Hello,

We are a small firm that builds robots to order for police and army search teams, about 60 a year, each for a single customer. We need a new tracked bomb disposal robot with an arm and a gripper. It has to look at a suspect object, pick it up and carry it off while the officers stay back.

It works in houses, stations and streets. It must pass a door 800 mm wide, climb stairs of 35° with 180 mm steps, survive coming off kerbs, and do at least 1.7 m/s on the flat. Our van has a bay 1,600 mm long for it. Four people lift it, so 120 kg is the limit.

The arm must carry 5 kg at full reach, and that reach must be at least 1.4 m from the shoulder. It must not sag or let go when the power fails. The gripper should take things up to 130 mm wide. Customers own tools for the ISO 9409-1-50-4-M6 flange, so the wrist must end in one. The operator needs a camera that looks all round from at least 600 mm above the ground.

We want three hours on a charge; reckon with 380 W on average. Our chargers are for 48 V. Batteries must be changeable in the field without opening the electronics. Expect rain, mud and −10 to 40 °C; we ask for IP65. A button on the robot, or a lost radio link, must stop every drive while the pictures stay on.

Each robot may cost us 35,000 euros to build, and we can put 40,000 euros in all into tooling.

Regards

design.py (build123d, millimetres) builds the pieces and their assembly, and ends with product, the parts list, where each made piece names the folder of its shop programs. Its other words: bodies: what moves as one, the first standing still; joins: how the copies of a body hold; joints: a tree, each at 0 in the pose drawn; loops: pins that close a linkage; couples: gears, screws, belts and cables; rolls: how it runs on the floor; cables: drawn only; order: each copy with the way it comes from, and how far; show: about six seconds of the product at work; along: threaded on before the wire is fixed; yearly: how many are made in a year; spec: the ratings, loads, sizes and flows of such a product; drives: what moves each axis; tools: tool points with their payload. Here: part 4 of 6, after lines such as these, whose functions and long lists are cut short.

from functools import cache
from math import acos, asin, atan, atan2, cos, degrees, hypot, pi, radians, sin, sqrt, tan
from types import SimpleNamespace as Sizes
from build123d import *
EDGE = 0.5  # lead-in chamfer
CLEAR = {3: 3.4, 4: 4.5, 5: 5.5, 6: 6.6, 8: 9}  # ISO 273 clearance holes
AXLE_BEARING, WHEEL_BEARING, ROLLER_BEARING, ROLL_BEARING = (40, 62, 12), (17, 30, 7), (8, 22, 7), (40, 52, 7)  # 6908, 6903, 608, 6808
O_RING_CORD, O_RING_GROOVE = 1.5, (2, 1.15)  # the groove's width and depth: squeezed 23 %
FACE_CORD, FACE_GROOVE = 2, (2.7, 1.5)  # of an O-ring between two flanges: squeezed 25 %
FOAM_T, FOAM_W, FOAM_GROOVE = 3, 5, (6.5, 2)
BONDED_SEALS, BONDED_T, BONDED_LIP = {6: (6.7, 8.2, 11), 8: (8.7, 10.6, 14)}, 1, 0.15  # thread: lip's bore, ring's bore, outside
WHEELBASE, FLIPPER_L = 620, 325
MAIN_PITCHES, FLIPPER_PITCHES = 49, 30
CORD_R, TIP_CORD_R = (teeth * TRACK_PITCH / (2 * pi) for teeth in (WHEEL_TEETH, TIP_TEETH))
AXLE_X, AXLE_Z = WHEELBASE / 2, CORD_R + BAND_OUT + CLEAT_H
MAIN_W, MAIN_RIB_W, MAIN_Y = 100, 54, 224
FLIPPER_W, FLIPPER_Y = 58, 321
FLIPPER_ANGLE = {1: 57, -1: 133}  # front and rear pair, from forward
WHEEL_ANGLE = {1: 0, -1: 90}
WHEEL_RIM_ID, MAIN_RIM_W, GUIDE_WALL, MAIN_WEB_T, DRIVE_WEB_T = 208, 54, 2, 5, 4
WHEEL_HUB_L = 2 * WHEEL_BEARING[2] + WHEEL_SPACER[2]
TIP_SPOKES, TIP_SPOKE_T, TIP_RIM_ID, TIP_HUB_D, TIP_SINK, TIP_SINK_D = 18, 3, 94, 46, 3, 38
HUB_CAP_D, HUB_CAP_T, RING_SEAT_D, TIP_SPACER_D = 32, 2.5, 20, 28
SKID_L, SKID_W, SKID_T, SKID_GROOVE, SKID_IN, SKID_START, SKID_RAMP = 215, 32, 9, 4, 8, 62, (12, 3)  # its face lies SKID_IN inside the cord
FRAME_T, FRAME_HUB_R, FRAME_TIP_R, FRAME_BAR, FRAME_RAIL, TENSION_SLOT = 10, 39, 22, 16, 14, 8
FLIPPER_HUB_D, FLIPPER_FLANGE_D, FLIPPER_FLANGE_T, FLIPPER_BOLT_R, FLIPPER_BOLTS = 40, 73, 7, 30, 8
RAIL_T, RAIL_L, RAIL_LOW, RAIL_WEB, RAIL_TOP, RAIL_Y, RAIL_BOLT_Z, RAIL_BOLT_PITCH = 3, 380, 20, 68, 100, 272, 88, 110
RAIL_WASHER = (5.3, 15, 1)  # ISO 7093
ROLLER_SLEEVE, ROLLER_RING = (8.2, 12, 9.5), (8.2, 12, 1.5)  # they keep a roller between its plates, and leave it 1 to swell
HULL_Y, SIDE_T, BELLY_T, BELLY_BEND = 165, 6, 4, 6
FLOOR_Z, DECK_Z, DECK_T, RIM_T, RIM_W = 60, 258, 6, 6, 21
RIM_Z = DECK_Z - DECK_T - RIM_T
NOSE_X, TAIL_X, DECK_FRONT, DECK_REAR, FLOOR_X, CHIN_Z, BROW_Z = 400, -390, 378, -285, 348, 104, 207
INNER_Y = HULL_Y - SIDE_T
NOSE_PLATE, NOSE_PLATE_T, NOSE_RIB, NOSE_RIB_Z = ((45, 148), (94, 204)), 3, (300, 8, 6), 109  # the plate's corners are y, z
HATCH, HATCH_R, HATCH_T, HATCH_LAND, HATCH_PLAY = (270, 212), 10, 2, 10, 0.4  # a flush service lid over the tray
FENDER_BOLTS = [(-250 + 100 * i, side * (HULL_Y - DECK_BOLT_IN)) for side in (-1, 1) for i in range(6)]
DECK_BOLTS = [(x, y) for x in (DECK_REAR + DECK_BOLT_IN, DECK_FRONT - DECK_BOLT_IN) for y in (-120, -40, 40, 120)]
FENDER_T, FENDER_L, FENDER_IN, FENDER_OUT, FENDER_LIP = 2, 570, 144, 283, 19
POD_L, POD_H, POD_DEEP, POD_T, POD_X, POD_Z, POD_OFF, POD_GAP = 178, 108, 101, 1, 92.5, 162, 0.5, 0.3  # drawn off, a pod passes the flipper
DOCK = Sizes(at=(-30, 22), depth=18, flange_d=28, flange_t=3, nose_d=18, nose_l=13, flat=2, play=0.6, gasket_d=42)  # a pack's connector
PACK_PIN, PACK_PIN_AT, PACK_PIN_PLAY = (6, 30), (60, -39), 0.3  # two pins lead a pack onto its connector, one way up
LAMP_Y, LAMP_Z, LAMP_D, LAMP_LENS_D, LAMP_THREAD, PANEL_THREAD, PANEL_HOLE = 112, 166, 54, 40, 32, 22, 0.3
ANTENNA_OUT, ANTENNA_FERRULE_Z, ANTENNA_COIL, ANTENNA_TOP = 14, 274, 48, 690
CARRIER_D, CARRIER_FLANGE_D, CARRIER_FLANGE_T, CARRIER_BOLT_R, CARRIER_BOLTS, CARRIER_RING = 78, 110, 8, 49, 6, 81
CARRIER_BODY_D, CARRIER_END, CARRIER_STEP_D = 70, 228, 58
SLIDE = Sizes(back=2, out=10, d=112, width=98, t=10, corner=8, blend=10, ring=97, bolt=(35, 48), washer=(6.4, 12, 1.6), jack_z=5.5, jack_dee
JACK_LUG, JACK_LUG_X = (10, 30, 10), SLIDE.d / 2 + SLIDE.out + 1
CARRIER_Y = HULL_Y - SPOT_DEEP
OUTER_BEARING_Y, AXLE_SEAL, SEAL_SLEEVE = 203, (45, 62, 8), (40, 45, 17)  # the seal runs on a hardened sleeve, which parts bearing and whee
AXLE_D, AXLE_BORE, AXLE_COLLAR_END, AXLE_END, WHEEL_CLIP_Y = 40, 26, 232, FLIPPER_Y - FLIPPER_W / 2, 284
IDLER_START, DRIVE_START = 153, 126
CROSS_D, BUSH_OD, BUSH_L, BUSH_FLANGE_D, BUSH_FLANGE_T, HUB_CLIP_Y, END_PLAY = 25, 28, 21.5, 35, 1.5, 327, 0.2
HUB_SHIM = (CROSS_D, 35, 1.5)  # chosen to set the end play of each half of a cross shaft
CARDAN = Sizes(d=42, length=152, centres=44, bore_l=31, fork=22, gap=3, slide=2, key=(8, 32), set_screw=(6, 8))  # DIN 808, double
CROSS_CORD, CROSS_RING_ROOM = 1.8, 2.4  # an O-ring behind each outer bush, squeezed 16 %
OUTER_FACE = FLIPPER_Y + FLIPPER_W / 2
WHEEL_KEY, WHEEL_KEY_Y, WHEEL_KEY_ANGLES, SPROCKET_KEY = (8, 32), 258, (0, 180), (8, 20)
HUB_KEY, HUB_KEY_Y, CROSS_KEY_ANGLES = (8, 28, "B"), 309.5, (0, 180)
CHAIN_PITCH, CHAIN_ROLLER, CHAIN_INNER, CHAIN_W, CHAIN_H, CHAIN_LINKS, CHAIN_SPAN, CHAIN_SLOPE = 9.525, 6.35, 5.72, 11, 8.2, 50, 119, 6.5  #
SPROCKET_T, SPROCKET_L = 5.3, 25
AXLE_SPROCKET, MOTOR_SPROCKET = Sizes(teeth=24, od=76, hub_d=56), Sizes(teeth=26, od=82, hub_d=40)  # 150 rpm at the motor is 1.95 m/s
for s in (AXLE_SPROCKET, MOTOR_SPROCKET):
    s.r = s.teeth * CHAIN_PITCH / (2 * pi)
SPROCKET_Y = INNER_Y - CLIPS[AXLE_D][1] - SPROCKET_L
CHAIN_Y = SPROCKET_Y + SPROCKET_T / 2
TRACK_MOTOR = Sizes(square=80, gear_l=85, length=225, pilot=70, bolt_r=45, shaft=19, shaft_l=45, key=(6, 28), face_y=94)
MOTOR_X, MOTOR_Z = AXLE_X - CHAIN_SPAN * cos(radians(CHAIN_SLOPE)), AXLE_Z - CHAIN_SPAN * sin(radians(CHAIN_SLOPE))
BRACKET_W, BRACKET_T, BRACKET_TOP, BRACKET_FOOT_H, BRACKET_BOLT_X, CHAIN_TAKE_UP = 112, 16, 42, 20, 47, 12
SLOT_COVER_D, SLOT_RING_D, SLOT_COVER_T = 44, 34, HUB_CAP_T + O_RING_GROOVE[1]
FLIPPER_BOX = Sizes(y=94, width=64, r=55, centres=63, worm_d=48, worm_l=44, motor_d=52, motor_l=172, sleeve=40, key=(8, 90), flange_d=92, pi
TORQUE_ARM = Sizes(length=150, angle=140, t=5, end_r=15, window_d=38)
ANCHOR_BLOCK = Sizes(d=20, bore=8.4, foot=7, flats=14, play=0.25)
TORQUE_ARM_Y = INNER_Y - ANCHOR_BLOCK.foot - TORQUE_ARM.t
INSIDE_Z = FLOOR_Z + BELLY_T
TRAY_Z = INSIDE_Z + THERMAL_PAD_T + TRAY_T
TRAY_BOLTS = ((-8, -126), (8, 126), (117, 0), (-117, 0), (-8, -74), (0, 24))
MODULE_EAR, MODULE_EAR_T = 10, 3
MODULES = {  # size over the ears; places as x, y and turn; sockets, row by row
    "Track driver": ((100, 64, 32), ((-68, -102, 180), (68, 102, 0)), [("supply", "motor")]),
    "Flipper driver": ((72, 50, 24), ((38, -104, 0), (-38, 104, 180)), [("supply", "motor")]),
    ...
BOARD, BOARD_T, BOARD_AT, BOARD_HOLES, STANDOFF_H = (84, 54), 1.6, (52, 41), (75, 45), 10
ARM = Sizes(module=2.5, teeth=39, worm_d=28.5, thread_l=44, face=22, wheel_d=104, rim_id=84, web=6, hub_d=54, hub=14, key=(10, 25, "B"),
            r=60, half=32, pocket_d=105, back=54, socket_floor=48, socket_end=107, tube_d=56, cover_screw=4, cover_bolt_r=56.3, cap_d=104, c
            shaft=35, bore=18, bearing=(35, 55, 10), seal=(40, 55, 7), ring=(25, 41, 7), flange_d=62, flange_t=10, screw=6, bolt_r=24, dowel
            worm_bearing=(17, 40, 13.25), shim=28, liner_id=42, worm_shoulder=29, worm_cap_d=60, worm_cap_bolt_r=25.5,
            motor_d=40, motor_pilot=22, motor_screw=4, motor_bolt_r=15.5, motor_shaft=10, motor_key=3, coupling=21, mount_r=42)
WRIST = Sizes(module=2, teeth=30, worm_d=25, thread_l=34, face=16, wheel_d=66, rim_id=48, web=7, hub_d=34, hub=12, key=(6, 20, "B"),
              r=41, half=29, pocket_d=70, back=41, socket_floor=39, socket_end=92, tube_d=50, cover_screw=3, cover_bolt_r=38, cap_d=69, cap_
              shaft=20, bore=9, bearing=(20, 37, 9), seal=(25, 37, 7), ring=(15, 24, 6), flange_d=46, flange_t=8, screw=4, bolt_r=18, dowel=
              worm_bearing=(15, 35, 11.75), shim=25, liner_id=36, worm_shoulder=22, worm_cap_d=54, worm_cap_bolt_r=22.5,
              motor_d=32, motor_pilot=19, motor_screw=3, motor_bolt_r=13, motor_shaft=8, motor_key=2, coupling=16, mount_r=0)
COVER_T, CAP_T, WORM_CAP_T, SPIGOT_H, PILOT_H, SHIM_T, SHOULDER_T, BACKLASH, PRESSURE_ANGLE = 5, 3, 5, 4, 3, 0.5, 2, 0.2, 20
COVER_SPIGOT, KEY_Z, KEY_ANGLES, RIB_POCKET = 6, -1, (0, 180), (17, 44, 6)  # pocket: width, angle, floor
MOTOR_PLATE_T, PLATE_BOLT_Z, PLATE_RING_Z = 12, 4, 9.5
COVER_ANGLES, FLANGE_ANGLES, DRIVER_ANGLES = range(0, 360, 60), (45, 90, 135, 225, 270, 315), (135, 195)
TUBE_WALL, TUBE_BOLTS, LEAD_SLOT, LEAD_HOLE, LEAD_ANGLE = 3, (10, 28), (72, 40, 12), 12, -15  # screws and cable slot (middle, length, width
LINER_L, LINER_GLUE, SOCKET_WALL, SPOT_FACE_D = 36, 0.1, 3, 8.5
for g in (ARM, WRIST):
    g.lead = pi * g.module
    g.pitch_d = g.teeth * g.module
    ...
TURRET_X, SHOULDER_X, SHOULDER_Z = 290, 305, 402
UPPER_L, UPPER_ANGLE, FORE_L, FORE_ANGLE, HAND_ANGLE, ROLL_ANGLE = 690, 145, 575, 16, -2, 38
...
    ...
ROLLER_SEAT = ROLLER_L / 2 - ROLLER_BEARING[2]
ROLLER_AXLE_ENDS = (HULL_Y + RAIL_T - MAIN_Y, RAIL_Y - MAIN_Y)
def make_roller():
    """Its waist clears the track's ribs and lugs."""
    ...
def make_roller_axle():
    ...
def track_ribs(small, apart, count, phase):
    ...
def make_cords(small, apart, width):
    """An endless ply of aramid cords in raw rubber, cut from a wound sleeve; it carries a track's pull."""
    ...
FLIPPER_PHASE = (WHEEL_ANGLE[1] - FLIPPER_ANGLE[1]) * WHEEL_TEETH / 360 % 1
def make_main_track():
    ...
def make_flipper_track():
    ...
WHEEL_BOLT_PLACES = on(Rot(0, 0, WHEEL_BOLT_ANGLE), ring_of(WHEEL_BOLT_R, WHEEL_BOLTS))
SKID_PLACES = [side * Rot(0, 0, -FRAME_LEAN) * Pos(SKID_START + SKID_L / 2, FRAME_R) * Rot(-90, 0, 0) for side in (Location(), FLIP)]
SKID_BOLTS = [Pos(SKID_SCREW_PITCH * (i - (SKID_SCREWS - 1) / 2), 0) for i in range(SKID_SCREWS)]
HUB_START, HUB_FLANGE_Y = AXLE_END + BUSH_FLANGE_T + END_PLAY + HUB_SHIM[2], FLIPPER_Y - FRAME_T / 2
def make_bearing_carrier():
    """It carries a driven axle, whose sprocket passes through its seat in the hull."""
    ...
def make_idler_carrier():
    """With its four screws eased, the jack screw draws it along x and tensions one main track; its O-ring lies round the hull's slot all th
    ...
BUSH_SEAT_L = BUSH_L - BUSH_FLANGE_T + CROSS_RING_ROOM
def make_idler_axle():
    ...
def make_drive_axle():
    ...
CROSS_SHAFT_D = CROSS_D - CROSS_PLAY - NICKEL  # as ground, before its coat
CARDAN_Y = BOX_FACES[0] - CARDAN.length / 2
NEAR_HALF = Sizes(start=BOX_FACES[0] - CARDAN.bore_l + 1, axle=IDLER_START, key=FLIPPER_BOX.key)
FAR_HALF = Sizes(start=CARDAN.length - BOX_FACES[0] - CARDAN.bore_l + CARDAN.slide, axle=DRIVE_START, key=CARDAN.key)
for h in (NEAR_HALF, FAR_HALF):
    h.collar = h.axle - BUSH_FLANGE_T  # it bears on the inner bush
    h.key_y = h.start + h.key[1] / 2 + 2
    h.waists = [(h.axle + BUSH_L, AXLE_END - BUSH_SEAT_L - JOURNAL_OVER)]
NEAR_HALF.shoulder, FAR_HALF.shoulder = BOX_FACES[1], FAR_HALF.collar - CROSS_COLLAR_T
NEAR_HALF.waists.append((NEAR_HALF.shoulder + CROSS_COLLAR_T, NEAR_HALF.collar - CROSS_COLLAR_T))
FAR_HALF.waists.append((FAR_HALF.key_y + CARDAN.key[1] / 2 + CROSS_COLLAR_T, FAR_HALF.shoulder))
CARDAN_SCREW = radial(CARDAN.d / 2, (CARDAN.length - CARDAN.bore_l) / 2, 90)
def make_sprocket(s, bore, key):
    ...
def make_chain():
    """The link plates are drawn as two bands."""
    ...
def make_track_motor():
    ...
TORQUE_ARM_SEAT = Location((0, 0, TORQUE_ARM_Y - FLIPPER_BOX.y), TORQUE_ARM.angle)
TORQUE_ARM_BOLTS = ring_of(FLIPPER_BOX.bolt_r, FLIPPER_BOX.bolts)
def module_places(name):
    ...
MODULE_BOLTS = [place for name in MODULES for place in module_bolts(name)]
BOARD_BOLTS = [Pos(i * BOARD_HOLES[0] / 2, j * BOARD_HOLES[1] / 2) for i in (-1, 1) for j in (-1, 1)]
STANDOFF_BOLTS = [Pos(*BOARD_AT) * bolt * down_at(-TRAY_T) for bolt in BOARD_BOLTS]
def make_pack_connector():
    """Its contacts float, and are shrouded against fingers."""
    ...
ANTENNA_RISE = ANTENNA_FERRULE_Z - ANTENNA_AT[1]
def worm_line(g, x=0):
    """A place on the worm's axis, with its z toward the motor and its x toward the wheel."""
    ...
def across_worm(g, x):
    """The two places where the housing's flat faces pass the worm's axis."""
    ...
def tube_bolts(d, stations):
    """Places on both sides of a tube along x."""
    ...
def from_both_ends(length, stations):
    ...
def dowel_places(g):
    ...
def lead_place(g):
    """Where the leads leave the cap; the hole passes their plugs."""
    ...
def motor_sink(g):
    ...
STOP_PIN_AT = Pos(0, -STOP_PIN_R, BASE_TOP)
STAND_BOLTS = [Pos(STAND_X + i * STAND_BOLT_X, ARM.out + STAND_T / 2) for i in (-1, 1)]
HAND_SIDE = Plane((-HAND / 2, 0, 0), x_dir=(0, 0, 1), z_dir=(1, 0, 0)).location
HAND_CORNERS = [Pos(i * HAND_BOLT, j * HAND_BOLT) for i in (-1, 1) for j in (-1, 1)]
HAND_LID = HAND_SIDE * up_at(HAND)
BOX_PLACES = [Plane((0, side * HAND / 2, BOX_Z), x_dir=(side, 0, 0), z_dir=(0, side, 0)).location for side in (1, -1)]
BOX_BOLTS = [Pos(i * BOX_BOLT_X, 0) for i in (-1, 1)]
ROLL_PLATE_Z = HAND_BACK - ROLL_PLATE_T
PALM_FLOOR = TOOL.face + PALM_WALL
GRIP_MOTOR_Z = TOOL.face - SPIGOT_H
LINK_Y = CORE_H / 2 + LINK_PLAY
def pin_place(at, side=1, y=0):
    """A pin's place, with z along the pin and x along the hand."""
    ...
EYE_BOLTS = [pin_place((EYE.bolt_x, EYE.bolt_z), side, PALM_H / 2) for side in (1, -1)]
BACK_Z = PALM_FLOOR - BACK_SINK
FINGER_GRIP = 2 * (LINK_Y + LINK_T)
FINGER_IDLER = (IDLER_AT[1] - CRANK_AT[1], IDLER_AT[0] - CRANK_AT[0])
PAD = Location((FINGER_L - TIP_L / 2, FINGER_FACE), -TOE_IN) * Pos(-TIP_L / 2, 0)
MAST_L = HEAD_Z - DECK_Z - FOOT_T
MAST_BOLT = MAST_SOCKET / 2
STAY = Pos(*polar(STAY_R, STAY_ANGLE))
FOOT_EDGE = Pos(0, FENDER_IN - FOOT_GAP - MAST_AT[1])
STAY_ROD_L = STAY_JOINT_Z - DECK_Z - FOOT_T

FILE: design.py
def collar_bolts(z):
    return [radial(MAST_COLLAR_D / 2, z, angle) for angle in (90, 270)]


def foot_drain():
    return Rot(0, 0, 15) * drain_channel(FOOT_BORE / 2 - 2 * DRAIN_D, FOOT[0] / 2 + 2)


def make_mast_foot():
    """Its plate ends beside the fender, and its collar reaches over it."""
    top = FOOT_T + MAST_SOCKET
    with BuildPart() as foot:
        revolve(half_section((0, 0), (MAST_COLLAR_D, 0), (MAST_COLLAR_D, top, 1), (MAST_D + 0.1, top, EDGE), (MAST_D + 0.1, FOOT_T), (0, FOOT_T)), Axis.Z)
        with BuildSketch() as plate:
            with Locations(FOOT_EDGE):
                RectangleRounded(*FOOT, FOOT_CORNER, align=(Align.CENTER, Align.MAX))
            Circle(MAST_COLLAR_D / 2)
            fillet(plate.vertices().sort_by_distance((0, 0, 0))[:2], FOOT_BLEND)
        extrude(amount=FOOT_T)
        with Locations(FOOT_EDGE):
            Box(*FOOT, FENDER_T + FOOT_GAP, align=(Align.CENTER, Align.MIN, Align.MIN), mode=Mode.SUBTRACT)
        drill([up_at(FOOT_T)], FOOT_BORE, FOOT_T)
        drill(on(up_at(FOOT_T), FOOT_BOLTS), CLEAR[5], FOOT_T)
        drill([up_at(FOOT_T) * STAY], STAY_THREAD, FOOT_T)
        drill(collar_bolts(FOOT_T + MAST_BOLT), CLEAR[4], 6)
        extrude(foot_drain(), DRAIN_D / 2, mode=Mode.SUBTRACT)
    return foot.part


def make_mast_tube():
    with BuildPart() as tube:
        with BuildSketch(Plane.YZ):
            Circle(MAST_D / 2)
            Circle(MAST_D / 2 - MAST_WALL, mode=Mode.SUBTRACT)
        extrude(amount=MAST_L)
        drill(tube_bolts(MAST_D, from_both_ends(MAST_L, [MAST_BOLT])), 4, 2 * MAST_WALL)
    return tube.part


STAY_STUDS = (FOOT_T - 0.5, 10)


def make_stay_rod():
    d, (neck, relief), low, top = STAY_THREAD, STAY_RELIEF, STAY_STUDS[0], STAY_ROD_L + STAY_STUDS[1]
    with BuildPart() as rod:
        revolve(half_section((0, -low), (d, -low, EDGE), (d, -relief), (neck, -relief), (neck, 0), (STAY_ROD_D, 0), (STAY_ROD_D, STAY_ROD_L),
                             (neck, STAY_ROD_L), (neck, STAY_ROD_L + relief), (d, STAY_ROD_L + relief), (d, top, EDGE), (0, top)), Axis.Z)
    return rod.part


def make_stay_sleeve():
    length = HEAD_Z - STAY_JOINT_Z
    with BuildPart() as sleeve:
        revolve(half_section((0, 0), (STAY_D, 0, 1), (STAY_D, length, EDGE), (0, length)), Axis.Z)
        drill([up_at(length), down_at(0)], STAY_THREAD, 15)
    return sleeve.part


def make_head_base():
    inside = HEAD_D - 2 * HEAD_WALL
    with BuildPart() as base:
        revolve(half_section((20, 0), (MAST_D + 0.1, 0), (MAST_D + 0.1, -MAST_SOCKET, EDGE), (MAST_COLLAR_D, -MAST_SOCKET, 1), (MAST_COLLAR_D, 0), (HEAD_D, 0, 3), (HEAD_D, HEAD_H, EDGE),
                             (inside, HEAD_H, EDGE), (inside, HEAD_FLOOR), (20, HEAD_FLOOR)), Axis.Z)
        drill(on(FLIP, square_of(PAN_SERVO.case_r)), CLEAR[3], HEAD_FLOOR)
        drill(on(FLIP, ring_of(inside / 2 - 2 * DRAIN_D, 2)), DRAIN_D, HEAD_FLOOR)
        drill([STAY * FLIP], CLEAR[STAY_THREAD], HEAD_FLOOR)
        drill(collar_bolts(-MAST_BOLT), CLEAR[4], 6)
    return base.part


def gimbal_servo(s, case_face):
    """A hollow servo's case, from z = 0 to its height, tapped on its back or beside its output."""
    with BuildPart() as case:
        revolve(half_section((s.bore + 4.1, 0), (s.d, 0, 1), (s.d, s.h, 1), (s.bore + 4.1, s.h)), Axis.Z)
        drill(on(case_face, square_of(s.case_r)), 3, 8)
    return case.part


def gimbal_output(s):
    with BuildPart() as output:
        revolve(half_section((s.bore, 0.2), (s.bore + 4, 0.2), (s.bore + 4, s.h + 0.1), (s.out_d, s.h + 0.1), (s.out_d, s.h + s.out_h), (s.bore, s.h + s.out_h)), Axis.Z)
        drill(on(up_at(s.h + s.out_h), square_of(s.out_r)), 3, s.out_h - 0.1)
    return output.part


YOKE_Z = HEAD_Z + HEAD_FLOOR + PAN_SERVO.h + PAN_SERVO.out_h
YOKE_GAP, YOKE_SEAT, YOKE_DISC = BALL_W + 2, 6, HEAD_Z + HEAD_H + 1 - YOKE_Z
YOKE_SIDES = [Pos(0, 0, TILT_Z - YOKE_Z) * Rot(side * 90, 0, 0) for side in (1, -1)]  # servo side, pivot side
PIVOT_BOLTS = ring_of(12, 2)


def make_yoke():
    """A stem on the pan servo, a disc that shuts the base, and two arms that complete the dome.
    The lead leaves the plugged stem under the disc, and rises inside one arm to the tilt servo."""
    disc, axis = YOKE_DISC, TILT_Z - YOKE_Z
    with BuildPart() as yoke:
        with Locations(up_at(disc)):
            Cylinder(HEAD_D / 2, axis - disc, align=UP)
        with Locations(up_at(axis)):
            Sphere(HEAD_D / 2, arc_size1=0, align=UP)
        with Locations(up_at(disc + YOKE_T)):
            Box(HEAD_D, YOKE_GAP, 2 * HEAD_D, align=UP, mode=Mode.SUBTRACT)
        Cylinder(PAN_SERVO.out_d / 2 + 3, disc, align=UP)
        drill([up_at(disc + YOKE_T)], YOKE_WELL_D, disc + YOKE_T - YOKE_SEAT)
        drill([up_at(YOKE_SEAT)], PAN_SERVO.bore, YOKE_SEAT)
        with Locations(radial(YOKE_WELL_D / 2, YOKE_SEAT, -90)):  # it also drains the stem's floor
            Box(disc - YOKE_SEAT - 4, YOKE_DUCT_D + 1, 2 * YOKE_SEAT, align=(Align.MIN, Align.CENTER, Align.CENTER), mode=Mode.SUBTRACT)
        drill([Pos(0, -YOKE_DUCT_Y) * down_at(disc)], YOKE_DUCT_D, axis - disc - YOKE_RECESS_D / 2 + 4)
        drill(on(up_at(YOKE_SEAT), square_of(PAN_SERVO.out_r)), CLEAR[3], YOKE_SEAT)
        servo, pivot = (side * up_at(HEAD_D / 2) for side in YOKE_SIDES)
        deep = (HEAD_D - YOKE_GAP) / 2
        drill([servo, pivot], YOKE_RECESS_D, deep - YOKE_SEAT)
        drill([servo, pivot], YOKE_CAP_D + 0.3, HEAD_D / 2 - YOKE_CAP_Y)
        drill([servo], YOKE_DUCT_D, deep)
        drill(on(servo, square_of(TILT_SERVO.out_r)), CLEAR[3], deep)
        drill([pivot], PIVOT_D + 0.2, deep)
        drill(on(pivot, PIVOT_BOLTS), INSERT[1], deep)
    return yoke.part

@cache
def make_yoke_cap():
    """It shuts a recess in the yoke, flush with the dome; z is the tilt axis, and y is up."""
    with BuildPart() as cap:
        Sphere(HEAD_D / 2, arc_size1=0, rotation=(-90, 0, 0), align=UP)
        Cylinder(HEAD_D / 2, YOKE_CAP_D, rotation=(90, 0, 0), align=UP)
        with Locations(up_at(YOKE_CAP_Y)):
            Cylinder(YOKE_CAP_D / 2, HEAD_D / 2, align=UP, mode=Mode.INTERSECT)
    return cap.part


def make_stem_plug():
    with BuildPart() as stopper:
        revolve(half_section((0, 2), (YOKE_WELL_D + 5, 2, 1), (YOKE_WELL_D + 5, 0), (YOKE_WELL_D, 0), (YOKE_WELL_D, -7, 1), (YOKE_WELL_D - 5, -7), (YOKE_WELL_D - 5, 0), (0, 0)), Axis.Z)
    return stopper.part


def make_tilt_pivot():
    with BuildPart() as pivot:
        revolve(half_section((0, -YOKE_SEAT - 7), (PIVOT_D, -YOKE_SEAT - 7, EDGE), (PIVOT_D, 0), (YOKE_RECESS_D - 0.5, 0), (YOKE_RECESS_D - 0.5, 4, 0.3), (0, 4)), Axis.Z)
        countersink(on(up_at(4), PIVOT_BOLTS), 3, 4)
    return pivot.part


# The ball's halves have z along the tilt axis, the servo's side up; x looks out through the lens, and y is up.
BALL_WALL, BALL_BOLT_R, ZOOM_FRONT = 6, 44, 36
BALL_BOLTS, ZOOM_BOLTS = ring_of(BALL_BOLT_R, (60, 180, 300)), ring_of(15, 2)


def ball_half(side):
    with BuildPart() as half:
        Sphere(BALL_R, rotation=(0, 0, 20))
        Sphere(BALL_R - PRINT_WALL, rotation=(0, 0, 20), mode=Mode.SUBTRACT)
        with Locations(up_at(side * (BALL_W - BALL_WALL) / 2)):
            Cylinder(sqrt(BALL_R ** 2 - BALL_W ** 2 / 4) + 2, BALL_WALL)
        with Locations(*BALL_BOLTS):
            Cylinder(5.5, 2 * sqrt(BALL_R ** 2 - BALL_BOLT_R ** 2))
        with Locations(radial(WINDOW_X - PRINT_WALL, 0)):
            Cylinder(WINDOW[0] / 2 + 2 * PRINT_WALL + 1, BALL_R, align=UP)  # the window's seat
        Sphere(BALL_R, rotation=(0, 0, 20), mode=Mode.INTERSECT)
        Box(3 * BALL_R, 3 * BALL_R, BALL_W / 2, align=UP if side > 0 else DOWN, mode=Mode.INTERSECT)
        drill([radial(BALL_R, 0)], LENS_D + 0.4, BALL_R - ZOOM_FRONT)
        drill([radial(BALL_R, 0)], WINDOW[0] + 0.4, BALL_R - WINDOW_X)
    return half.part


def make_ball_servo_half():
    with BuildPart() as half:
        add(ball_half(1))
        face = up_at(BALL_W / 2)
        drill([face], TILT_SERVO.out_d + 1, BALL_WALL)
        countersink(on(face, square_of(TILT_SERVO.case_r)), 3, BALL_WALL)
        drill(on(FLIP, BALL_BOLTS), INSERT[1], 11)
    return half.part


def make_ball_pivot_half():
    with BuildPart() as half:
        add(ball_half(-1))
        face = down_at(-BALL_W / 2)
        with Locations(up_at(-ZOOM[1] / 2)):
            Box(ZOOM[0] - 18, ZOOM[2] - 14, (BALL_W - ZOOM[1]) / 2 - 1, align=DOWN)  # the camera's seat
        drill([face], PIVOT_D + 0.25, BALL_WALL + 2)
        counterbore(on(face, BALL_BOLTS), 3, BALL_W / 2, BALL_W / 2 - 8)
        counterbore(on(face, ZOOM_BOLTS), 3, (BALL_W - ZOOM[1]) / 2, (BALL_W - ZOOM[1]) / 2 - 5)
    return half.part


def make_camera_window():
    with BuildPart() as window:
        Cylinder(WINDOW[0] / 2, WINDOW[1], align=UP)
    return window.part


def make_zoom_camera():
    with BuildPart() as camera:
        with Locations((ZOOM_FRONT - ZOOM[0] / 2, 0)):
            Box(ZOOM[0], ZOOM[2], ZOOM[1])
        with Locations(radial(ZOOM_FRONT, 0)):
            Cylinder(LENS_D / 2 - 1.2, WINDOW_X - ZOOM_FRONT - 1, align=UP)
        drill(on(down_at(-ZOOM[1] / 2), ZOOM_BOLTS), 3, 7)
    return camera.part


# ================================================================ where everything stands
SIDE_VIEW = Rot(90, 0, 0)
SIDES = [SIDE_VIEW, Rot(0, 0, 180) * SIDE_VIEW]  # right, left; z points outward
CORNERS = [(1, -1), (-1, -1), (1, 1), (-1, 1)]  # end and side; the tracks are driven at the right rear and the left front
BOTH_WAYS = (Location(), FLIP)


def hub(end, side, angle):
    return Pos(end * AXLE_X, 0, AXLE_Z) * SIDE_VIEW * Rot(0, 0, angle) * BOTH_WAYS[side > 0]


def each(frames, *places):
    return [frame * place for frame in frames for place in places]


HUBS = [hub(end, side, 0) for end, side in CORNERS]
CARRIERS, SLIDES = (each(SIDES, Pos(end * AXLE_X, AXLE_Z)) for end in (-1, 1))
JACK_LUGS = each(SLIDES, Pos(JACK_LUG_X, 0, HULL_Y))
WHEELS = [hub(end, side, WHEEL_ANGLE[end]) for end, side in CORNERS]
FLIPPERS = [hub(end, side, FLIPPER_ANGLE[end]) for end, side in CORNERS]
DRIVEN, IDLING = WHEELS[1:3], WHEELS[::3]
SHAFTS, FAR_SHAFTS = FLIPPERS[::3], FLIPPERS[2:0:-1]  # front, rear
CARDANS = each(SHAFTS, up_at(CARDAN_Y))
MAIN_TRACKS = [Pos(-AXLE_X, side * MAIN_Y, AXLE_Z) * SIDE_VIEW for side in (-1, 1)]
FLIPPER_TRACKS = [Pos(end * AXLE_X, side * FLIPPER_Y, AXLE_Z) * SIDE_VIEW * Rot(0, 0, FLIPPER_ANGLE[end]) * BOTH_WAYS[end < 0] for end, side in CORNERS]
TIP_RIB = track_ribs(TIP_CORD_R, FLIPPER_L, FLIPPER_PITCHES, FLIPPER_PHASE)[FLIPPER_PITCHES // 2].orientation.Z
TIPS = each(FLIPPER_TRACKS, *on(Pos(FLIPPER_L, 0) * Rot(0, 0, TIP_RIB), BOTH_WAYS))
CAPPED = each(FLIPPERS, up_at(OUTER_FACE)) + each(TIPS, up_at(FLIPPER_W / 2 - TIP_SINK))
SKIDS = each(FLIPPERS, *on(up_at(FLIPPER_Y), SKID_PLACES))
ROLLER_HUBS = each(SIDES, *on(up_at(MAIN_Y), ROLLER_PLACES))
TRACK_MOTORS = each(SIDES, Pos(-MOTOR_X, MOTOR_Z, TRACK_MOTOR.face_y))
MOTOR_SHAFTS = each(TRACK_MOTORS, Rot(0, 0, CHAIN_SLOPE * (AXLE_SPROCKET.teeth / MOTOR_SPROCKET.teeth - 1)))
MOTOR_SPROCKETS = each(MOTOR_SHAFTS, down_at(SPROCKET_Y + SPROCKET_T - TRACK_MOTOR.face_y))
FLIPPER_BOXES, ANCHORS = each(SIDES, Pos(AXLE_X, AXLE_Z, FLIPPER_BOX.y)), each(SIDES, ANCHOR)
FLOOR_SLOTS = on(SIDE_VIEW, BRACKET_BOLTS)
PODS = each(SIDES, *on(up_at(HULL_Y), POD_PLACES))
DOCKS = each(PODS, Pos(*DOCK.at))
DECK, TRAY_TOP = up_at(DECK_Z), up_at(TRAY_Z)
HANDLE_HOLES = each(on(DECK, HANDLE_PLACES), *on(down_at(-DECK_T), HANDLE_FEET))
STOP_BOARD = TRAY_TOP * Pos(*BOARD_AT, STANDOFF_H)
PANELS, LAMPS = on(SIDE_VIEW, PANEL_PLACES), on(SIDE_VIEW, LAMP_PLACES)

TURRET_BOX = Pos(TURRET_X, 0, DECK_Z - DECK_T - ARM.half) * Rot(0, 0, 180)
SHOULDER_BOX = Pos(SHOULDER_X, 0, SHOULDER_Z) * SIDE_VIEW * Rot(0, 0, UPPER_ANGLE) * FLIP
ELBOW_BOX = SHOULDER_BOX * Pos(UPPER_L, 0) * Rot(0, 180, 0)
SHAFT_ANGLES = (0, UPPER_ANGLE - 180, FORE_ANGLE - UPPER_ANGLE + 180, FORE_ANGLE - HAND_ANGLE + 180)
TABLE = Pos(TURRET_X, 0, TABLE_Z)
STAND = SHOULDER_BOX * Rot(0, 0, SHAFT_ANGLES[1]) * up_at(ARM.out)
FITTING = ELBOW_BOX * Rot(0, 0, SHAFT_ANGLES[2]) * up_at(ARM.out)
UPPER_TUBE = SHOULDER_BOX * Pos(ARM.tube_start, -ARM.centres)
FORE_TUBE = FITTING * Pos(FITTING_FLOOR, 0, FITTING_AXIS)
TUBES = (("Arm", ARM, UPPER_TUBE, UPPER_TUBE_L), ("Wrist", WRIST, FORE_TUBE, FORE_TUBE_L))
WRIST_BOX = FITTING * Pos(FORE_L, WRIST.centres, FITTING_AXIS) * Rot(0, 180, 0)
ROLL_UNIT = WRIST_BOX * Rot(0, 0, SHAFT_ANGLES[3]) * up_at(WRIST.out) * HAND_SIDE.inverse()
GRIPPER = ROLL_UNIT * Rot(0, 0, ROLL_ANGLE)
JAWS = [GRIPPER, GRIPPER * Rot(0, 0, 180)]
CRANKS, IDLERS = (each(JAWS, pin_place(at) * Rot(0, 0, GRIP_ANGLE)) for at in (CRANK_AT, IDLER_AT))
FINGERS = each(CRANKS, Pos(LINK_L, 0) * Rot(0, 0, -GRIP_ANGLE))
LINK_PLATES = (up_at(-LINK_Y - LINK_T / 2), up_at(LINK_Y + LINK_T / 2))
PALM_PINS, FINGER_PINS = each(JAWS, pin_place(CRANK_AT), pin_place(IDLER_AT)), each(FINGERS, Location(), Pos(*FINGER_IDLER))
BOXES = on(ROLL_UNIT, BOX_PLACES)
HAND_UNITS = each(BOXES, Pos(0, BOX_Z - BOX_LEAD_Z, BOX_BEND_ROOM))
MAST, HEAD, YOKE = (Pos(*MAST_AT, z) for z in (DECK_Z, HEAD_Z, YOKE_Z))
BALL = YOKE * YOKE_SIDES[0]
TILT_SEATS = each(on(YOKE, YOKE_SIDES), up_at(YOKE_GAP / 2 + YOKE_SEAT))
NUT_PIN_L, PANEL_NUT_H = 45, 6
FACE_RING = up_at(O_RING_GROOVE[1] / 2)


def cross_keys(shafts, key, z):
    return each(shafts, *(key_place(CROSS_SHAFT_D, key, z, a) for a in CROSS_KEY_ANGLES))


def gearbox_places(family, g, boxes, angles):
    shafts = [box * Rot(0, 0, a) for box, a in zip(boxes, angles)]
    worms = [box * worm_line(g) * Rot(0, 0, g.teeth * (270 - a) % 360) for box, a in zip(boxes, angles)]
    motors, caps = each(boxes, worm_line(g, g.tube_start) * FLIP), each(boxes, worm_line(g, -g.back) * FLIP)
    bearings, tapers = each(boxes, up_at(g.hub), down_at(-g.hub)), each(worms, up_at(g.worm_shoulder), down_at(-g.worm_shoulder))
    places = {
        "housing": boxes, "cover": boxes, "cap": boxes, "grommet": each(boxes, lead_place(g)), "shaft": shafts, "worm wheel": shafts, "worm": worms, "worm cap": caps, "motor plate": motors,
        "bearing inner ring": bearings, "bearing outer ring": bearings, "worm bearing cone": tapers, "worm bearing cup": tapers,
        "seal": each(boxes, up_at(g.half - g.seal[2])), "O-ring": each(boxes, up_at(COVER_SPIGOT / 2 - g.half)),
        "worm O-ring": each(caps, up_at(-COVER_SPIGOT / 2)), "plate O-ring": each(motors, up_at(PLATE_RING_Z)), "worm shim": each(caps, up_at(g.worm_end - g.back)),
        "key": each(shafts, *(key_place(g.shaft, g.key, KEY_Z, a) for a in KEY_ANGLES)), "circlip": each(shafts, down_at(-g.hub - g.bearing[2])),
        "encoder ring": each(shafts, down_at(g.lid)), "driver": each(boxes, down_at(g.lid)), "dowel": each(shafts, *on(up_at(g.out - g.dowel_deep), dowel_places(g))),
        "motor": motors, "motor shaft": each(worms, down_at(g.tube_start)),
        "cover screw": each(boxes, *on(down_at(g.lid - CAP_T), ring_of(g.cover_bolt_r, COVER_ANGLES))),
        "driver screw": each(boxes, *on(down_at(g.lid - 3), ring_of(g.driver_r, DRIVER_ANGLES))),
        "worm cap screw": each(caps, *on(up_at(WORM_CAP_T), square_of(g.worm_cap_bolt_r))),
        "motor screw": each(motors, *on(up_at(MOTOR_PLATE_T - motor_sink(g)), square_of(g.motor_bolt_r))),
        "plate screw": each(boxes, *across_worm(g, g.tube_start - PLATE_BOLT_Z))}
    return {f"{family} {name}": at for name, at in places.items()}


AT = {
    "Belly": [SIDE_VIEW], "Right side plate": [SIDE_VIEW * up_at(INNER_Y)], "Left side plate": [SIDE_VIEW * up_at(-INNER_Y)],
    "Nose plate": [Plane.YZ.offset(NOSE_X).location], "Nose rib": [Location((NOSE_X, 0, NOSE_RIB_Z), -90)], "Pack pin": each(PODS, *on(up_at(-SIDE_T), PACK_PINS)),
    "Jack lug": JACK_LUGS, "Side nut": each(SIDES, *(nut * down_at(INNER_Y) for nut in side_nuts(1))),
    "Floor nut": [Pos(*at) * down_at(FLOOR_Z) for at in TRAY_BOLTS], "Hatch nut": each(on(DECK, HATCH_BOLTS), down_at(-DECK_T)),
    "Rim": [up_at(RIM_Z)], "Deck gasket": [up_at(RIM_Z + RIM_T + FOAM_GROOVE[1] - FOAM_T)], "Deck": [DECK],
    "Hatch": [DECK], "Hatch gasket": [DECK * up_at(-HATCH_T - FOAM_GROOVE[1])], "Hatch screw": on(DECK, HATCH_BOLTS),
    "Fender": [DECK * Rot(0, 0, 180), DECK], "Handle": on(DECK, HANDLE_PLACES),
    "Fender screw": [DECK * Pos(*at, FENDER_T) for at in FENDER_BOLTS], "Deck screw": [DECK * Pos(*at) for at in DECK_BOLTS],
    "Handle seal": HANDLE_HOLES, "Handle screw": each(HANDLE_HOLES, up_at(BONDED_T)),
    "Pack gasket": DOCKS, "Pack connector": DOCKS, "Battery pack": PODS, "Battery pod": each(PODS, up_at(POD_OFF)),
    "Pod screw": each(PODS, *on(up_at(POD_OFF + POD_DEEP), PACK_BOLTS)),
    "Roller rail": SIDES, "Roller plate": each(SIDES, up_at(HULL_Y)), "Rail screw": each(SIDES, *on(up_at(HULL_Y + 2 * RAIL_T), RAIL_BOLTS)),
    "Roller": ROLLER_HUBS, "Roller axle": ROLLER_HUBS, "Roller bearing": each(ROLLER_HUBS, down_at(-ROLLER_SEAT), up_at(ROLLER_SEAT)),
    "Roller sleeve": each(ROLLER_HUBS, up_at(ROLLER_AXLE_ENDS[0])), "Roller ring": each(ROLLER_HUBS, down_at(ROLLER_AXLE_ENDS[1])),
    "Roller screw": each(ROLLER_HUBS, down_at(ROLLER_AXLE_ENDS[0] - RAIL_T), up_at(ROLLER_AXLE_ENDS[1] + RAIL_T + RAIL_WASHER[2])), "Roller washer": each(ROLLER_HUBS, up_at(ROLLER_AXLE_ENDS[1] + RAIL_T)),
    "Main track": MAIN_TRACKS, "Main track cords": MAIN_TRACKS, "Flipper track": FLIPPER_TRACKS, "Flipper track cords": FLIPPER_TRACKS,
    "Bearing carrier": CARRIERS, "Carrier screw": each(CARRIERS, *on(up_at(CARRIER_Y + CARRIER_FLANGE_T), CARRIER_BOLT_PLACES)),
    "Idler carrier": SLIDES, "Idler O-ring": each(SLIDES, up_at(CARRIER_Y + FACE_GROOVE[1] / 2)), "Jack screw": each(JACK_LUGS, JACK_HOLE),
    "Idler washer": each(SLIDES, *on(up_at(CARRIER_Y + SLIDE.t), SLIDE_BOLTS)), "Idler screw": each(SLIDES, *on(up_at(CARRIER_Y + SLIDE.t + SLIDE.washer[2]), SLIDE_BOLTS)),
    "Seal sleeve": each(WHEELS, up_at(AXLE_COLLAR_END - SEAL_SLEEVE[2])),
    "Axle bearing": each(HUBS, down_at(INNER_Y + AXLE_BEARING[2]), up_at(OUTER_BEARING_Y)), "Axle seal": each(HUBS, up_at(CARRIER_END - AXLE_SEAL[2])),
    "Carrier O-ring": each(CARRIERS, up_at(CARRIER_Y + FACE_GROOVE[1] / 2)), "Drive axle": DRIVEN, "Idler axle": IDLING, "Cross shaft O-ring": each(WHEELS, up_at(AXLE_END - BUSH_SEAT_L + CROSS_RING_ROOM / 2)),
    "Axle bush": [wheel * place for wheel, (end, side) in zip(WHEELS, CORNERS) for place in (down_at(DRIVE_START if end == side else IDLER_START), up_at(AXLE_END))],
    "Axle circlip": each(WHEELS, down_at(INNER_Y), up_at(WHEEL_CLIP_Y)), "Sprocket circlip": each(DRIVEN, down_at(SPROCKET_Y)),
    "Wheel key": each(WHEELS, *(key_place(AXLE_D, WHEEL_KEY, WHEEL_KEY_Y, a) for a in WHEEL_KEY_ANGLES)),
    "Sprocket key": each(DRIVEN, *(key_place(AXLE_D, SPROCKET_KEY, SPROCKET_Y + SPROCKET_L / 2, a) for a in WHEEL_KEY_ANGLES)),
    "Axle sprocket": each(DRIVEN, up_at(SPROCKET_Y)), "Motor sprocket": MOTOR_SPROCKETS,
    "Sprocket set screw": each(MOTOR_SPROCKETS, radial(TRACK_MOTOR.shaft / 2 + 10, SPROCKET_L / 2, 90)),
    "Chain": each(SIDES, Pos(-AXLE_X, AXLE_Z, CHAIN_Y) * Rot(0, 0, -CHAIN_SLOPE)),
    "Track motor": TRACK_MOTORS, "Track motor shaft": MOTOR_SHAFTS, "Motor bracket": TRACK_MOTORS,
    "Track motor screw": each(TRACK_MOTORS, *on(up_at(BRACKET_T), square_of(TRACK_MOTOR.bolt_r))),
    "Hull seal": each(FLOOR_SLOTS, up_at(SLOT_COVER_T)) + each(ANCHORS, up_at(HULL_Y)),
    "Slot cover": FLOOR_SLOTS, "Slot O-ring": each(FLOOR_SLOTS, FACE_RING), "Bracket screw": each(FLOOR_SLOTS, up_at(SLOT_COVER_T + BONDED_T)),
    "Main wheel": WHEELS, "Flipper drive wheel": each(WHEELS, up_at(AXLE_END)), "Wheel screw": each(WHEELS, *on(up_at(AXLE_END + DRIVE_WEB_T), WHEEL_BOLT_PLACES)),
    "Flipper gearbox": FLIPPER_BOXES, "Flipper gearbox output": each(SHAFTS, up_at(FLIPPER_BOX.y)),
    "Torque arm": each(FLIPPER_BOXES, TORQUE_ARM_SEAT), "Torque arm screw": each(FLIPPER_BOXES, *on(TORQUE_ARM_SEAT * up_at(TORQUE_ARM.t), TORQUE_ARM_BOLTS)),
    "Anchor screw": each(ANCHORS, up_at(HULL_Y + BONDED_T)), "Anchor block": each(ANCHORS, down_at(INNER_Y)), "Anchor nut": each(ANCHORS, down_at(TORQUE_ARM_Y - ANCHOR_BLOCK.play)),
    "Cross shaft": SHAFTS, "Gearbox key": cross_keys(SHAFTS, NEAR_HALF.key, NEAR_HALF.key_y), "Far cross shaft": FAR_SHAFTS, "Joint key": cross_keys(FAR_SHAFTS, FAR_HALF.key, FAR_HALF.key_y),
    "Universal joint": CARDANS, "Joint set screw": each(CARDANS, CARDAN_SCREW * up_at((CROSS_SHAFT_D - CARDAN.d) / 2 + CARDAN.set_screw[1])),
    "Flipper shim": each(FLIPPERS, up_at(HUB_START - HUB_SHIM[2])),
    "Flipper key": cross_keys(FLIPPERS, HUB_KEY, HUB_KEY_Y), "Flipper hub": FLIPPERS, "Flipper circlip": each(FLIPPERS, up_at(HUB_CLIP_Y)),
    "Flipper frame": each(FLIPPERS, up_at(FLIPPER_Y)), "Flipper screw": each(FLIPPERS, *on(up_at(FLIPPER_Y + FRAME_T / 2), ring_of(FLIPPER_BOLT_R, FLIPPER_BOLTS))),
    "Flipper skid": SKIDS, "Skid screw": each(SKIDS, *on(up_at(SKID_T - SKID_GROOVE), SKID_BOLTS)),
    "Flipper wheel": each(WHEELS, up_at(OUTER_FACE)), "Tip wheel": each(TIPS, up_at(FLIPPER_W / 2)), "Tip axle": TIPS[::2], "Tip spacer": each(TIPS, up_at(FRAME_T / 2)),
    "Wheel bearing": each(CAPPED, up_at(-WHEEL_BEARING[2]), down_at(WHEEL_BEARING[2] - WHEEL_HUB_L)), "Wheel spacer": each(CAPPED, down_at(-WHEEL_BEARING[2])),
    "Hub cap": CAPPED, "Hub cap screw": each(CAPPED, up_at(HUB_CAP_T + EDGE)),
    "Tray": [TRAY_TOP], "Thermal pad": [up_at(INSIDE_Z)], "Tray screw": [TRAY_TOP * Pos(*at) for at in TRAY_BOLTS],
    **{name: on(TRAY_TOP, module_places(name)) for name in MODULES}, "Module screw": on(TRAY_TOP * up_at(MODULE_EAR_T), MODULE_BOLTS),
    "Stop board": [STOP_BOARD], "Board standoff": on(STOP_BOARD * up_at(-STANDOFF_H), BOARD_BOLTS),
    "Standoff screw": on(TRAY_TOP, STANDOFF_BOLTS), "Board screw": on(STOP_BOARD * up_at(BOARD_T), BOARD_BOLTS),
    "Headlight": LAMPS, "Headlight lens": LAMPS, "Headlight nut": each(LAMPS, down_at(-BELLY_T)), "Panel nut": each(PANELS, down_at(-BELLY_T)) + each(DOCKS, down_at(-SIDE_T)),
    "Headlight O-ring": each(LAMPS, FACE_RING), "Panel O-ring": each(PANELS + DOCKS, FACE_RING),
    "Drive camera": PANELS[:2], "Stop button": PANELS[2:3], "Main switch": PANELS[3:4], "Charge socket": PANELS[4:5], "Antenna base": PANELS[5:],
    "Antenna whip": [PANELS[5] * radial(ANTENNA_RISE, ANTENNA_OUT)],
    **gearbox_places("Arm", ARM, [TURRET_BOX, SHOULDER_BOX, ELBOW_BOX], SHAFT_ANGLES), **gearbox_places("Wrist", WRIST, [WRIST_BOX], SHAFT_ANGLES[3:]),
    "Turret gearbox screw": on(DECK * Pos(TURRET_X, 0), square_of(ARM.mount_r)), "Turret base": [DECK * Pos(TURRET_X, 0)],
    "Turret O-ring": [DECK * Pos(TURRET_X, 0, FACE_GROOVE[1] / 2 - DECK_T)], "Stop pin": [DECK * Pos(TURRET_X, 0) * STOP_PIN_AT * up_at(-STOP_PIN_DEEP)],
    "Slewing bearing": [TABLE * up_at(-SLEW.width)], "Slewing ring screw": on(TABLE * up_at(-SLEW.sink), SLEW_OUTER),
    "Turret table": [TABLE], "Table screw": on(TABLE * up_at(TABLE_T - SLEW.sink), SLEW_INNER), "Stand screw": each(on(TABLE, STAND_BOLTS), down_at(0.5)),
    "Shoulder stand": [STAND], "Stand lid": [STAND * up_at(STAND_T)],
    "Lid screw": [STAND * Pos(*at, STAND_T + STAND_LID_T) for at in STAND_LID_BOLTS] + [ROLL_UNIT * HAND_LID * Pos(z, y, HAND_LID_T) for y, z in HAND_LID_BOLTS],
    "Arm flange screw": each([STAND * up_at(STAND_WALL), FITTING * up_at(FITTING_SEAT)], *ring_of(ARM.bolt_r, FLANGE_ANGLES)),
    "Upper arm tube": [UPPER_TUBE], "Forearm tube": [FORE_TUBE], "Elbow fitting": [FITTING],
    **{f"{family} liner": on(tube, [radial(0, 0), radial(-length, 0, 180)]) for family, _, tube, length in TUBES},
    "Tube screw": [tube * bolt for _, g, tube, length in TUBES for bolt in tube_bolts(g.tube_d + 2 * SOCKET_WALL, from_both_ends(length, TUBE_BOLTS))],
    "Roll housing": [ROLL_UNIT], "Roll lid": [ROLL_UNIT * HAND_LID], "Wrist flange screw": on(ROLL_UNIT * HAND_SIDE * up_at(HAND_WALL), ring_of(WRIST.bolt_r, FLANGE_ANGLES)),

    "Roll motor plate": [ROLL_UNIT * up_at(ROLL_PLATE_Z)], "Roll motor": [ROLL_UNIT * up_at(ROLL_PLATE_Z)], "Roll motor shaft": [GRIPPER * up_at(ROLL_PLATE_Z)],
    "Roll motor screw": on(ROLL_UNIT * up_at(HAND_BACK + 2), square_of(ROLL_MOTOR.bolt_r)),
    "Roll motor cover": [ROLL_UNIT * down_at(ROLL_PLATE_Z)], "Roll cover screw": on(ROLL_UNIT * down_at(ROLL_PLATE_Z - 4), HAND_CORNERS),
    "Roll shaft": [GRIPPER], "Roll bearing": on(ROLL_UNIT, [down_at(ROLL_SEATS[0] + ROLL_BEARING[2]), up_at(ROLL_SEATS[1])]), "Roll circlip": [GRIPPER * down_at(ROLL_SEATS[0])],
    "Camera box": BOXES[:1], "Driver box": BOXES[1:], "Box screw": each(BOXES, *on(up_at(4), BOX_BOLTS)),
    "Gripper camera": [GRIPPER], "Camera screw": each(on(GRIPPER, EYE_BOLTS), up_at(EYE.ear_t)), "Camera control unit": HAND_UNITS[:1], "Hand driver": HAND_UNITS[1:],
    "Palm": [GRIPPER], "Palm screw": on(GRIPPER * up_at(PALM_FLOOR), square_of(TOOL.bolt_r)), "Palm dowel": [GRIPPER * Pos(TOOL.bolt_r, 0, TOOL.face - TOOL.pin_deep)],
    "Grip motor": [GRIPPER * up_at(GRIP_MOTOR_Z)], "Grip motor shaft": [GRIPPER * up_at(GRIP_MOTOR_Z)], "Grip motor screw": on(GRIPPER * up_at(PALM_FLOOR - GRIP_SCREW_SINK), square_of(GRIP_MOTOR.bolt_r)),
    "Lead screw": [GRIPPER], "Grip nut": [GRIPPER * up_at(NUT_Z)], "Nut pin": each(JAWS, pin_place((NUT_PIN_X, NUT_Z), 1, -NUT_PIN_L / 2)),
    "Bridge": [GRIPPER * up_at(BRIDGE_Z)], "Lead screw bush": [GRIPPER * up_at(BUSH_SEAT_Z)], "Lead screw shim": [GRIPPER * up_at(BACK_Z + BACK_BEARING[2])],
    "Back bearing housing washer": [GRIPPER * up_at(BACK_Z)], "Back bearing shaft washer": [GRIPPER * up_at(BACK_Z + BACK_BEARING[2] - BACK_WASHER_T)],
    "Thrust bearing shaft washer": [GRIPPER * up_at(THRUST_Z)], "Thrust bearing housing washer": [GRIPPER * up_at(THRUST_Z + THRUST_WASHER_T)],
    "Crank link": each(CRANKS, *LINK_PLATES), "Idler link": each(IDLERS, *LINK_PLATES), "Link spacer": each(CRANKS + IDLERS, Pos(LINK_L / 2, 0)),
    "Link screw": each(each(CRANKS + IDLERS, Pos(LINK_L / 2, 0)), down_at(-LINK_Y - LINK_T), up_at(LINK_Y + LINK_T)),
    "Palm pin": PALM_PINS, "Finger pin": FINGER_PINS, "Pin clip": each(PALM_PINS, up_at(PALM_H / 2 + 0.15)) + each(FINGER_PINS, up_at(FINGER_GRIP / 2 + 0.15)),
    "Blue finger": FINGERS[:1], "Black finger": FINGERS[1:], "Blue finger tip": [FINGERS[0] * PAD], "Yellow finger tip": [FINGERS[1] * PAD],
    "Tight grommet": [MAST], "Turret grommet": [TURRET_BOX * up_at(ARM.out + PILOT_H)],
    "Mast foot": [MAST], "Mast foot screw": on(MAST * up_at(FOOT_T), FOOT_BOLTS), "Mast tube": [MAST * up_at(FOOT_T) * radial(0, 0, 90)],
    "Mast screw": on(MAST, collar_bolts(FOOT_T + MAST_BOLT)) + on(HEAD, collar_bolts(-MAST_BOLT)),
    "Stay rod": [MAST * STAY * up_at(FOOT_T)], "Stay sleeve": [Pos(*MAST_AT, STAY_JOINT_Z) * STAY], "Stay screw": [HEAD * STAY * up_at(HEAD_FLOOR)],
    "Head base": [HEAD], "Pan servo": [HEAD * up_at(HEAD_FLOOR)], "Pan servo output": [HEAD * up_at(HEAD_FLOOR)], "Pan servo screw": on(HEAD * FLIP, square_of(PAN_SERVO.case_r)),
    "Yoke": [YOKE], "Tilt pivot": TILT_SEATS[1:], "Ball servo half": [BALL], "Ball pivot half": [BALL], "Zoom camera": [BALL],
    "Yoke cap": on(Pos(*MAST_AT, TILT_Z), SIDES), "Stem plug": [YOKE * up_at(YOKE_DISC + YOKE_T)], "Camera window": [BALL * radial(WINDOW_X, 0)], "Pivot screw": on(TILT_SEATS[1] * up_at(4), PIVOT_BOLTS),
    "Tilt servo": [BALL * up_at(BALL_W / 2 - BALL_WALL - TILT_SERVO.h)], "Tilt servo output": [BALL * up_at(BALL_W / 2 - BALL_WALL - TILT_SERVO.h)],
    "Tilt servo screw": on(BALL * up_at(BALL_W / 2), square_of(TILT_SERVO.case_r)), "Shell screw": on(BALL * down_at(-8), BALL_BOLTS),
    "Head screw": on(YOKE * up_at(YOKE_SEAT), square_of(PAN_SERVO.out_r)) + on(TILT_SEATS[0], square_of(TILT_SERVO.out_r)) + on(BALL * down_at(-ZOOM[1] / 2 - 5), ZOOM_BOLTS),
    "Insert": on(TILT_SEATS[1], PIVOT_BOLTS) + on(BALL * FLIP, BALL_BOLTS),
}
for name in ("Axle bearing", "Roller bearing", "Wheel bearing", "Roll bearing", "Slewing bearing"):
    AT[f"{name} inner ring"] = AT[f"{name} outer ring"] = AT.pop(name)
O_RINGS = {  # bore and cord
    **{f"{family} {name}": (bore - 2 * O_RING_CORD, O_RING_CORD) for family, g in (("Arm", ARM), ("Wrist", WRIST))
       for name, bore in (("O-ring", g.pocket_d), ("worm O-ring", g.worm_bearing[1]), ("plate O-ring", g.tube_d))},
    "Slot O-ring": (SLOT_RING_D, O_RING_CORD), "Panel O-ring": (PANEL_THREAD + 1, O_RING_CORD), "Headlight O-ring": (LAMP_THREAD + 1, O_RING_CORD),
    "Cross shaft O-ring": (CROSS_D, CROSS_CORD), "Turret O-ring": (TURRET_RING, FACE_CORD), "Carrier O-ring": (CARRIER_RING, FACE_CORD), "Idler O-ring": (SLIDE.ring, FACE_CORD)}
SEALED_SCREWS = {"Hull seal": 8, "Handle seal": 6}
for name in SEALED_SCREWS:
    AT[f"{name} ring"] = AT[f"{name} lip"] = AT.pop(name)
for end in ("motor", "motor shaft"):  # the turret and the elbow share a motor; the shoulder's is longer
    AT[f"Shoulder {end}"] = [AT[f"Arm {end}"][1]]
    AT[f"Arm {end}"] = AT[f"Arm {end}"][::2]


def placed(name, piece):
    return [place * piece for place in AT[name]]


def screws(name):
    return placed(name, make_screw(*SCREWS[name]))


if __name__ == "__main__":
    assembly = Compound(children=[
        *placed("Belly", make_belly()),  # Belly
        *placed("Right side plate", make_right_side_plate()),  # Right side plate
        *placed("Left side plate", make_left_side_plate()),  # Left side plate
        *placed("Nose plate", make_nose_plate()),  # Nose plate
        *placed("Nose rib", make_nose_rib()),  # Nose rib
        *placed("Jack lug", make_jack_lug()),  # Jack lug
        *placed("Side nut", make_sealed_nut(6)),  # Side nut
        *placed("Floor nut", make_sealed_nut(6)),  # Floor nut
        *placed("Hatch nut", make_sealed_nut(3)),  # Hatch nut
        *placed("Rim", make_rim()),  # Rim
        *placed("Deck gasket", make_deck_gasket()),  # Deck gasket
        *placed("Deck", make_deck()),  # Deck
        *placed("Hatch", make_hatch()),  # Hatch
        *placed("Hatch gasket", make_hatch_gasket()),  # Hatch gasket
        *screws("Hatch screw"),  # Hatch screw
        *placed("Fender", make_fender()),  # Fender
        *placed("Handle", make_handle()),  # Handle
        *screws("Fender screw"),  # Fender screw
        *screws("Deck screw"),  # Deck screw
        *screws("Handle screw"),  # Handle screw
        *placed("Pack gasket", make_pack_gasket()),  # Pack gasket
        *placed("Pack pin", make_dowel(*PACK_PIN)),  # Pack pin
        *placed("Battery pack", make_battery_pack()),  # Battery pack
        *placed("Battery pod", make_battery_pod()),  # Battery pod
        *placed("Pack connector", make_pack_connector()),  # Pack connector
        *screws("Pod screw"),  # Pod screw
        *placed("Roller rail", make_roller_rail()),  # Roller rail
        *placed("Roller plate", make_roller_plate()),  # Roller plate
        *screws("Rail screw"),  # Rail screw
        *placed("Roller", make_roller()),  # Roller
        *placed("Roller axle", make_roller_axle()),  # Roller axle
        *placed("Roller sleeve", make_ring(*ROLLER_SLEEVE)),  # Roller sleeve
        *placed("Roller ring", make_ring(*ROLLER_RING)),  # Roller ring
        *screws("Roller screw"),  # Roller screw
        *placed("Roller washer", make_ring(*RAIL_WASHER)),  # Roller washer
        *placed("Main track", make_main_track()),  # Main track
        *placed("Main track cords", make_cords(CORD_R, WHEELBASE, MAIN_W)),  # Main track cords
        *placed("Flipper track", make_flipper_track()),  # Flipper track
        *placed("Flipper track cords", make_cords(TIP_CORD_R, FLIPPER_L, FLIPPER_W)),  # Flipper track cords
        *placed("Bearing carrier", make_bearing_carrier()),  # Bearing carrier
        *screws("Carrier screw"),  # Carrier screw
        *placed("Axle seal", make_shaft_seal(*AXLE_SEAL)),  # Axle seal
        *placed("Carrier O-ring", make_o_ring(*O_RINGS["Carrier O-ring"])),  # Carrier O-ring
        *placed("Idler carrier", make_idler_carrier()),  # Idler carrier
        *placed("Idler O-ring", make_o_ring(*O_RINGS["Idler O-ring"])),  # Idler O-ring
        *placed("Idler washer", make_ring(*SLIDE.washer)),  # Idler washer
        *screws("Idler screw"),  # Idler screw
        *screws("Jack screw"),  # Jack screw
        *placed("Seal sleeve", make_ring(*SEAL_SLEEVE)),  # Seal sleeve
        *placed("Drive axle", make_drive_axle()),  # Drive axle
        *placed("Idler axle", make_idler_axle()),  # Idler axle
        *placed("Cross shaft O-ring", make_o_ring(*O_RINGS["Cross shaft O-ring"])),  # Cross shaft O-ring
        *placed("Axle bush", make_flanged_bush(CROSS_D, BUSH_OD, BUSH_L, BUSH_FLANGE_D, BUSH_FLANGE_T)),  # Axle bush
        *placed("Axle circlip", make_circlip(AXLE_D)),  # Axle circlip
        *placed("Sprocket circlip", make_circlip(AXLE_D)),  # Sprocket circlip
        *placed("Wheel key", make_key(WHEEL_KEY)),  # Wheel key
        *placed("Sprocket key", make_key(SPROCKET_KEY)),  # Sprocket key
        *placed("Axle sprocket", make_sprocket(AXLE_SPROCKET, AXLE_D, SPROCKET_KEY[0])),  # Axle sprocket
        *placed("Motor sprocket", make_sprocket(MOTOR_SPROCKET, TRACK_MOTOR.shaft, TRACK_MOTOR.key[0])),  # Motor sprocket
        *placed("Sprocket set screw", make_set_screw(6, 10)),  # Sprocket set screw
        *placed("Chain", make_chain()),  # Chain
        *placed("Track motor", make_track_motor()),  # Track motor
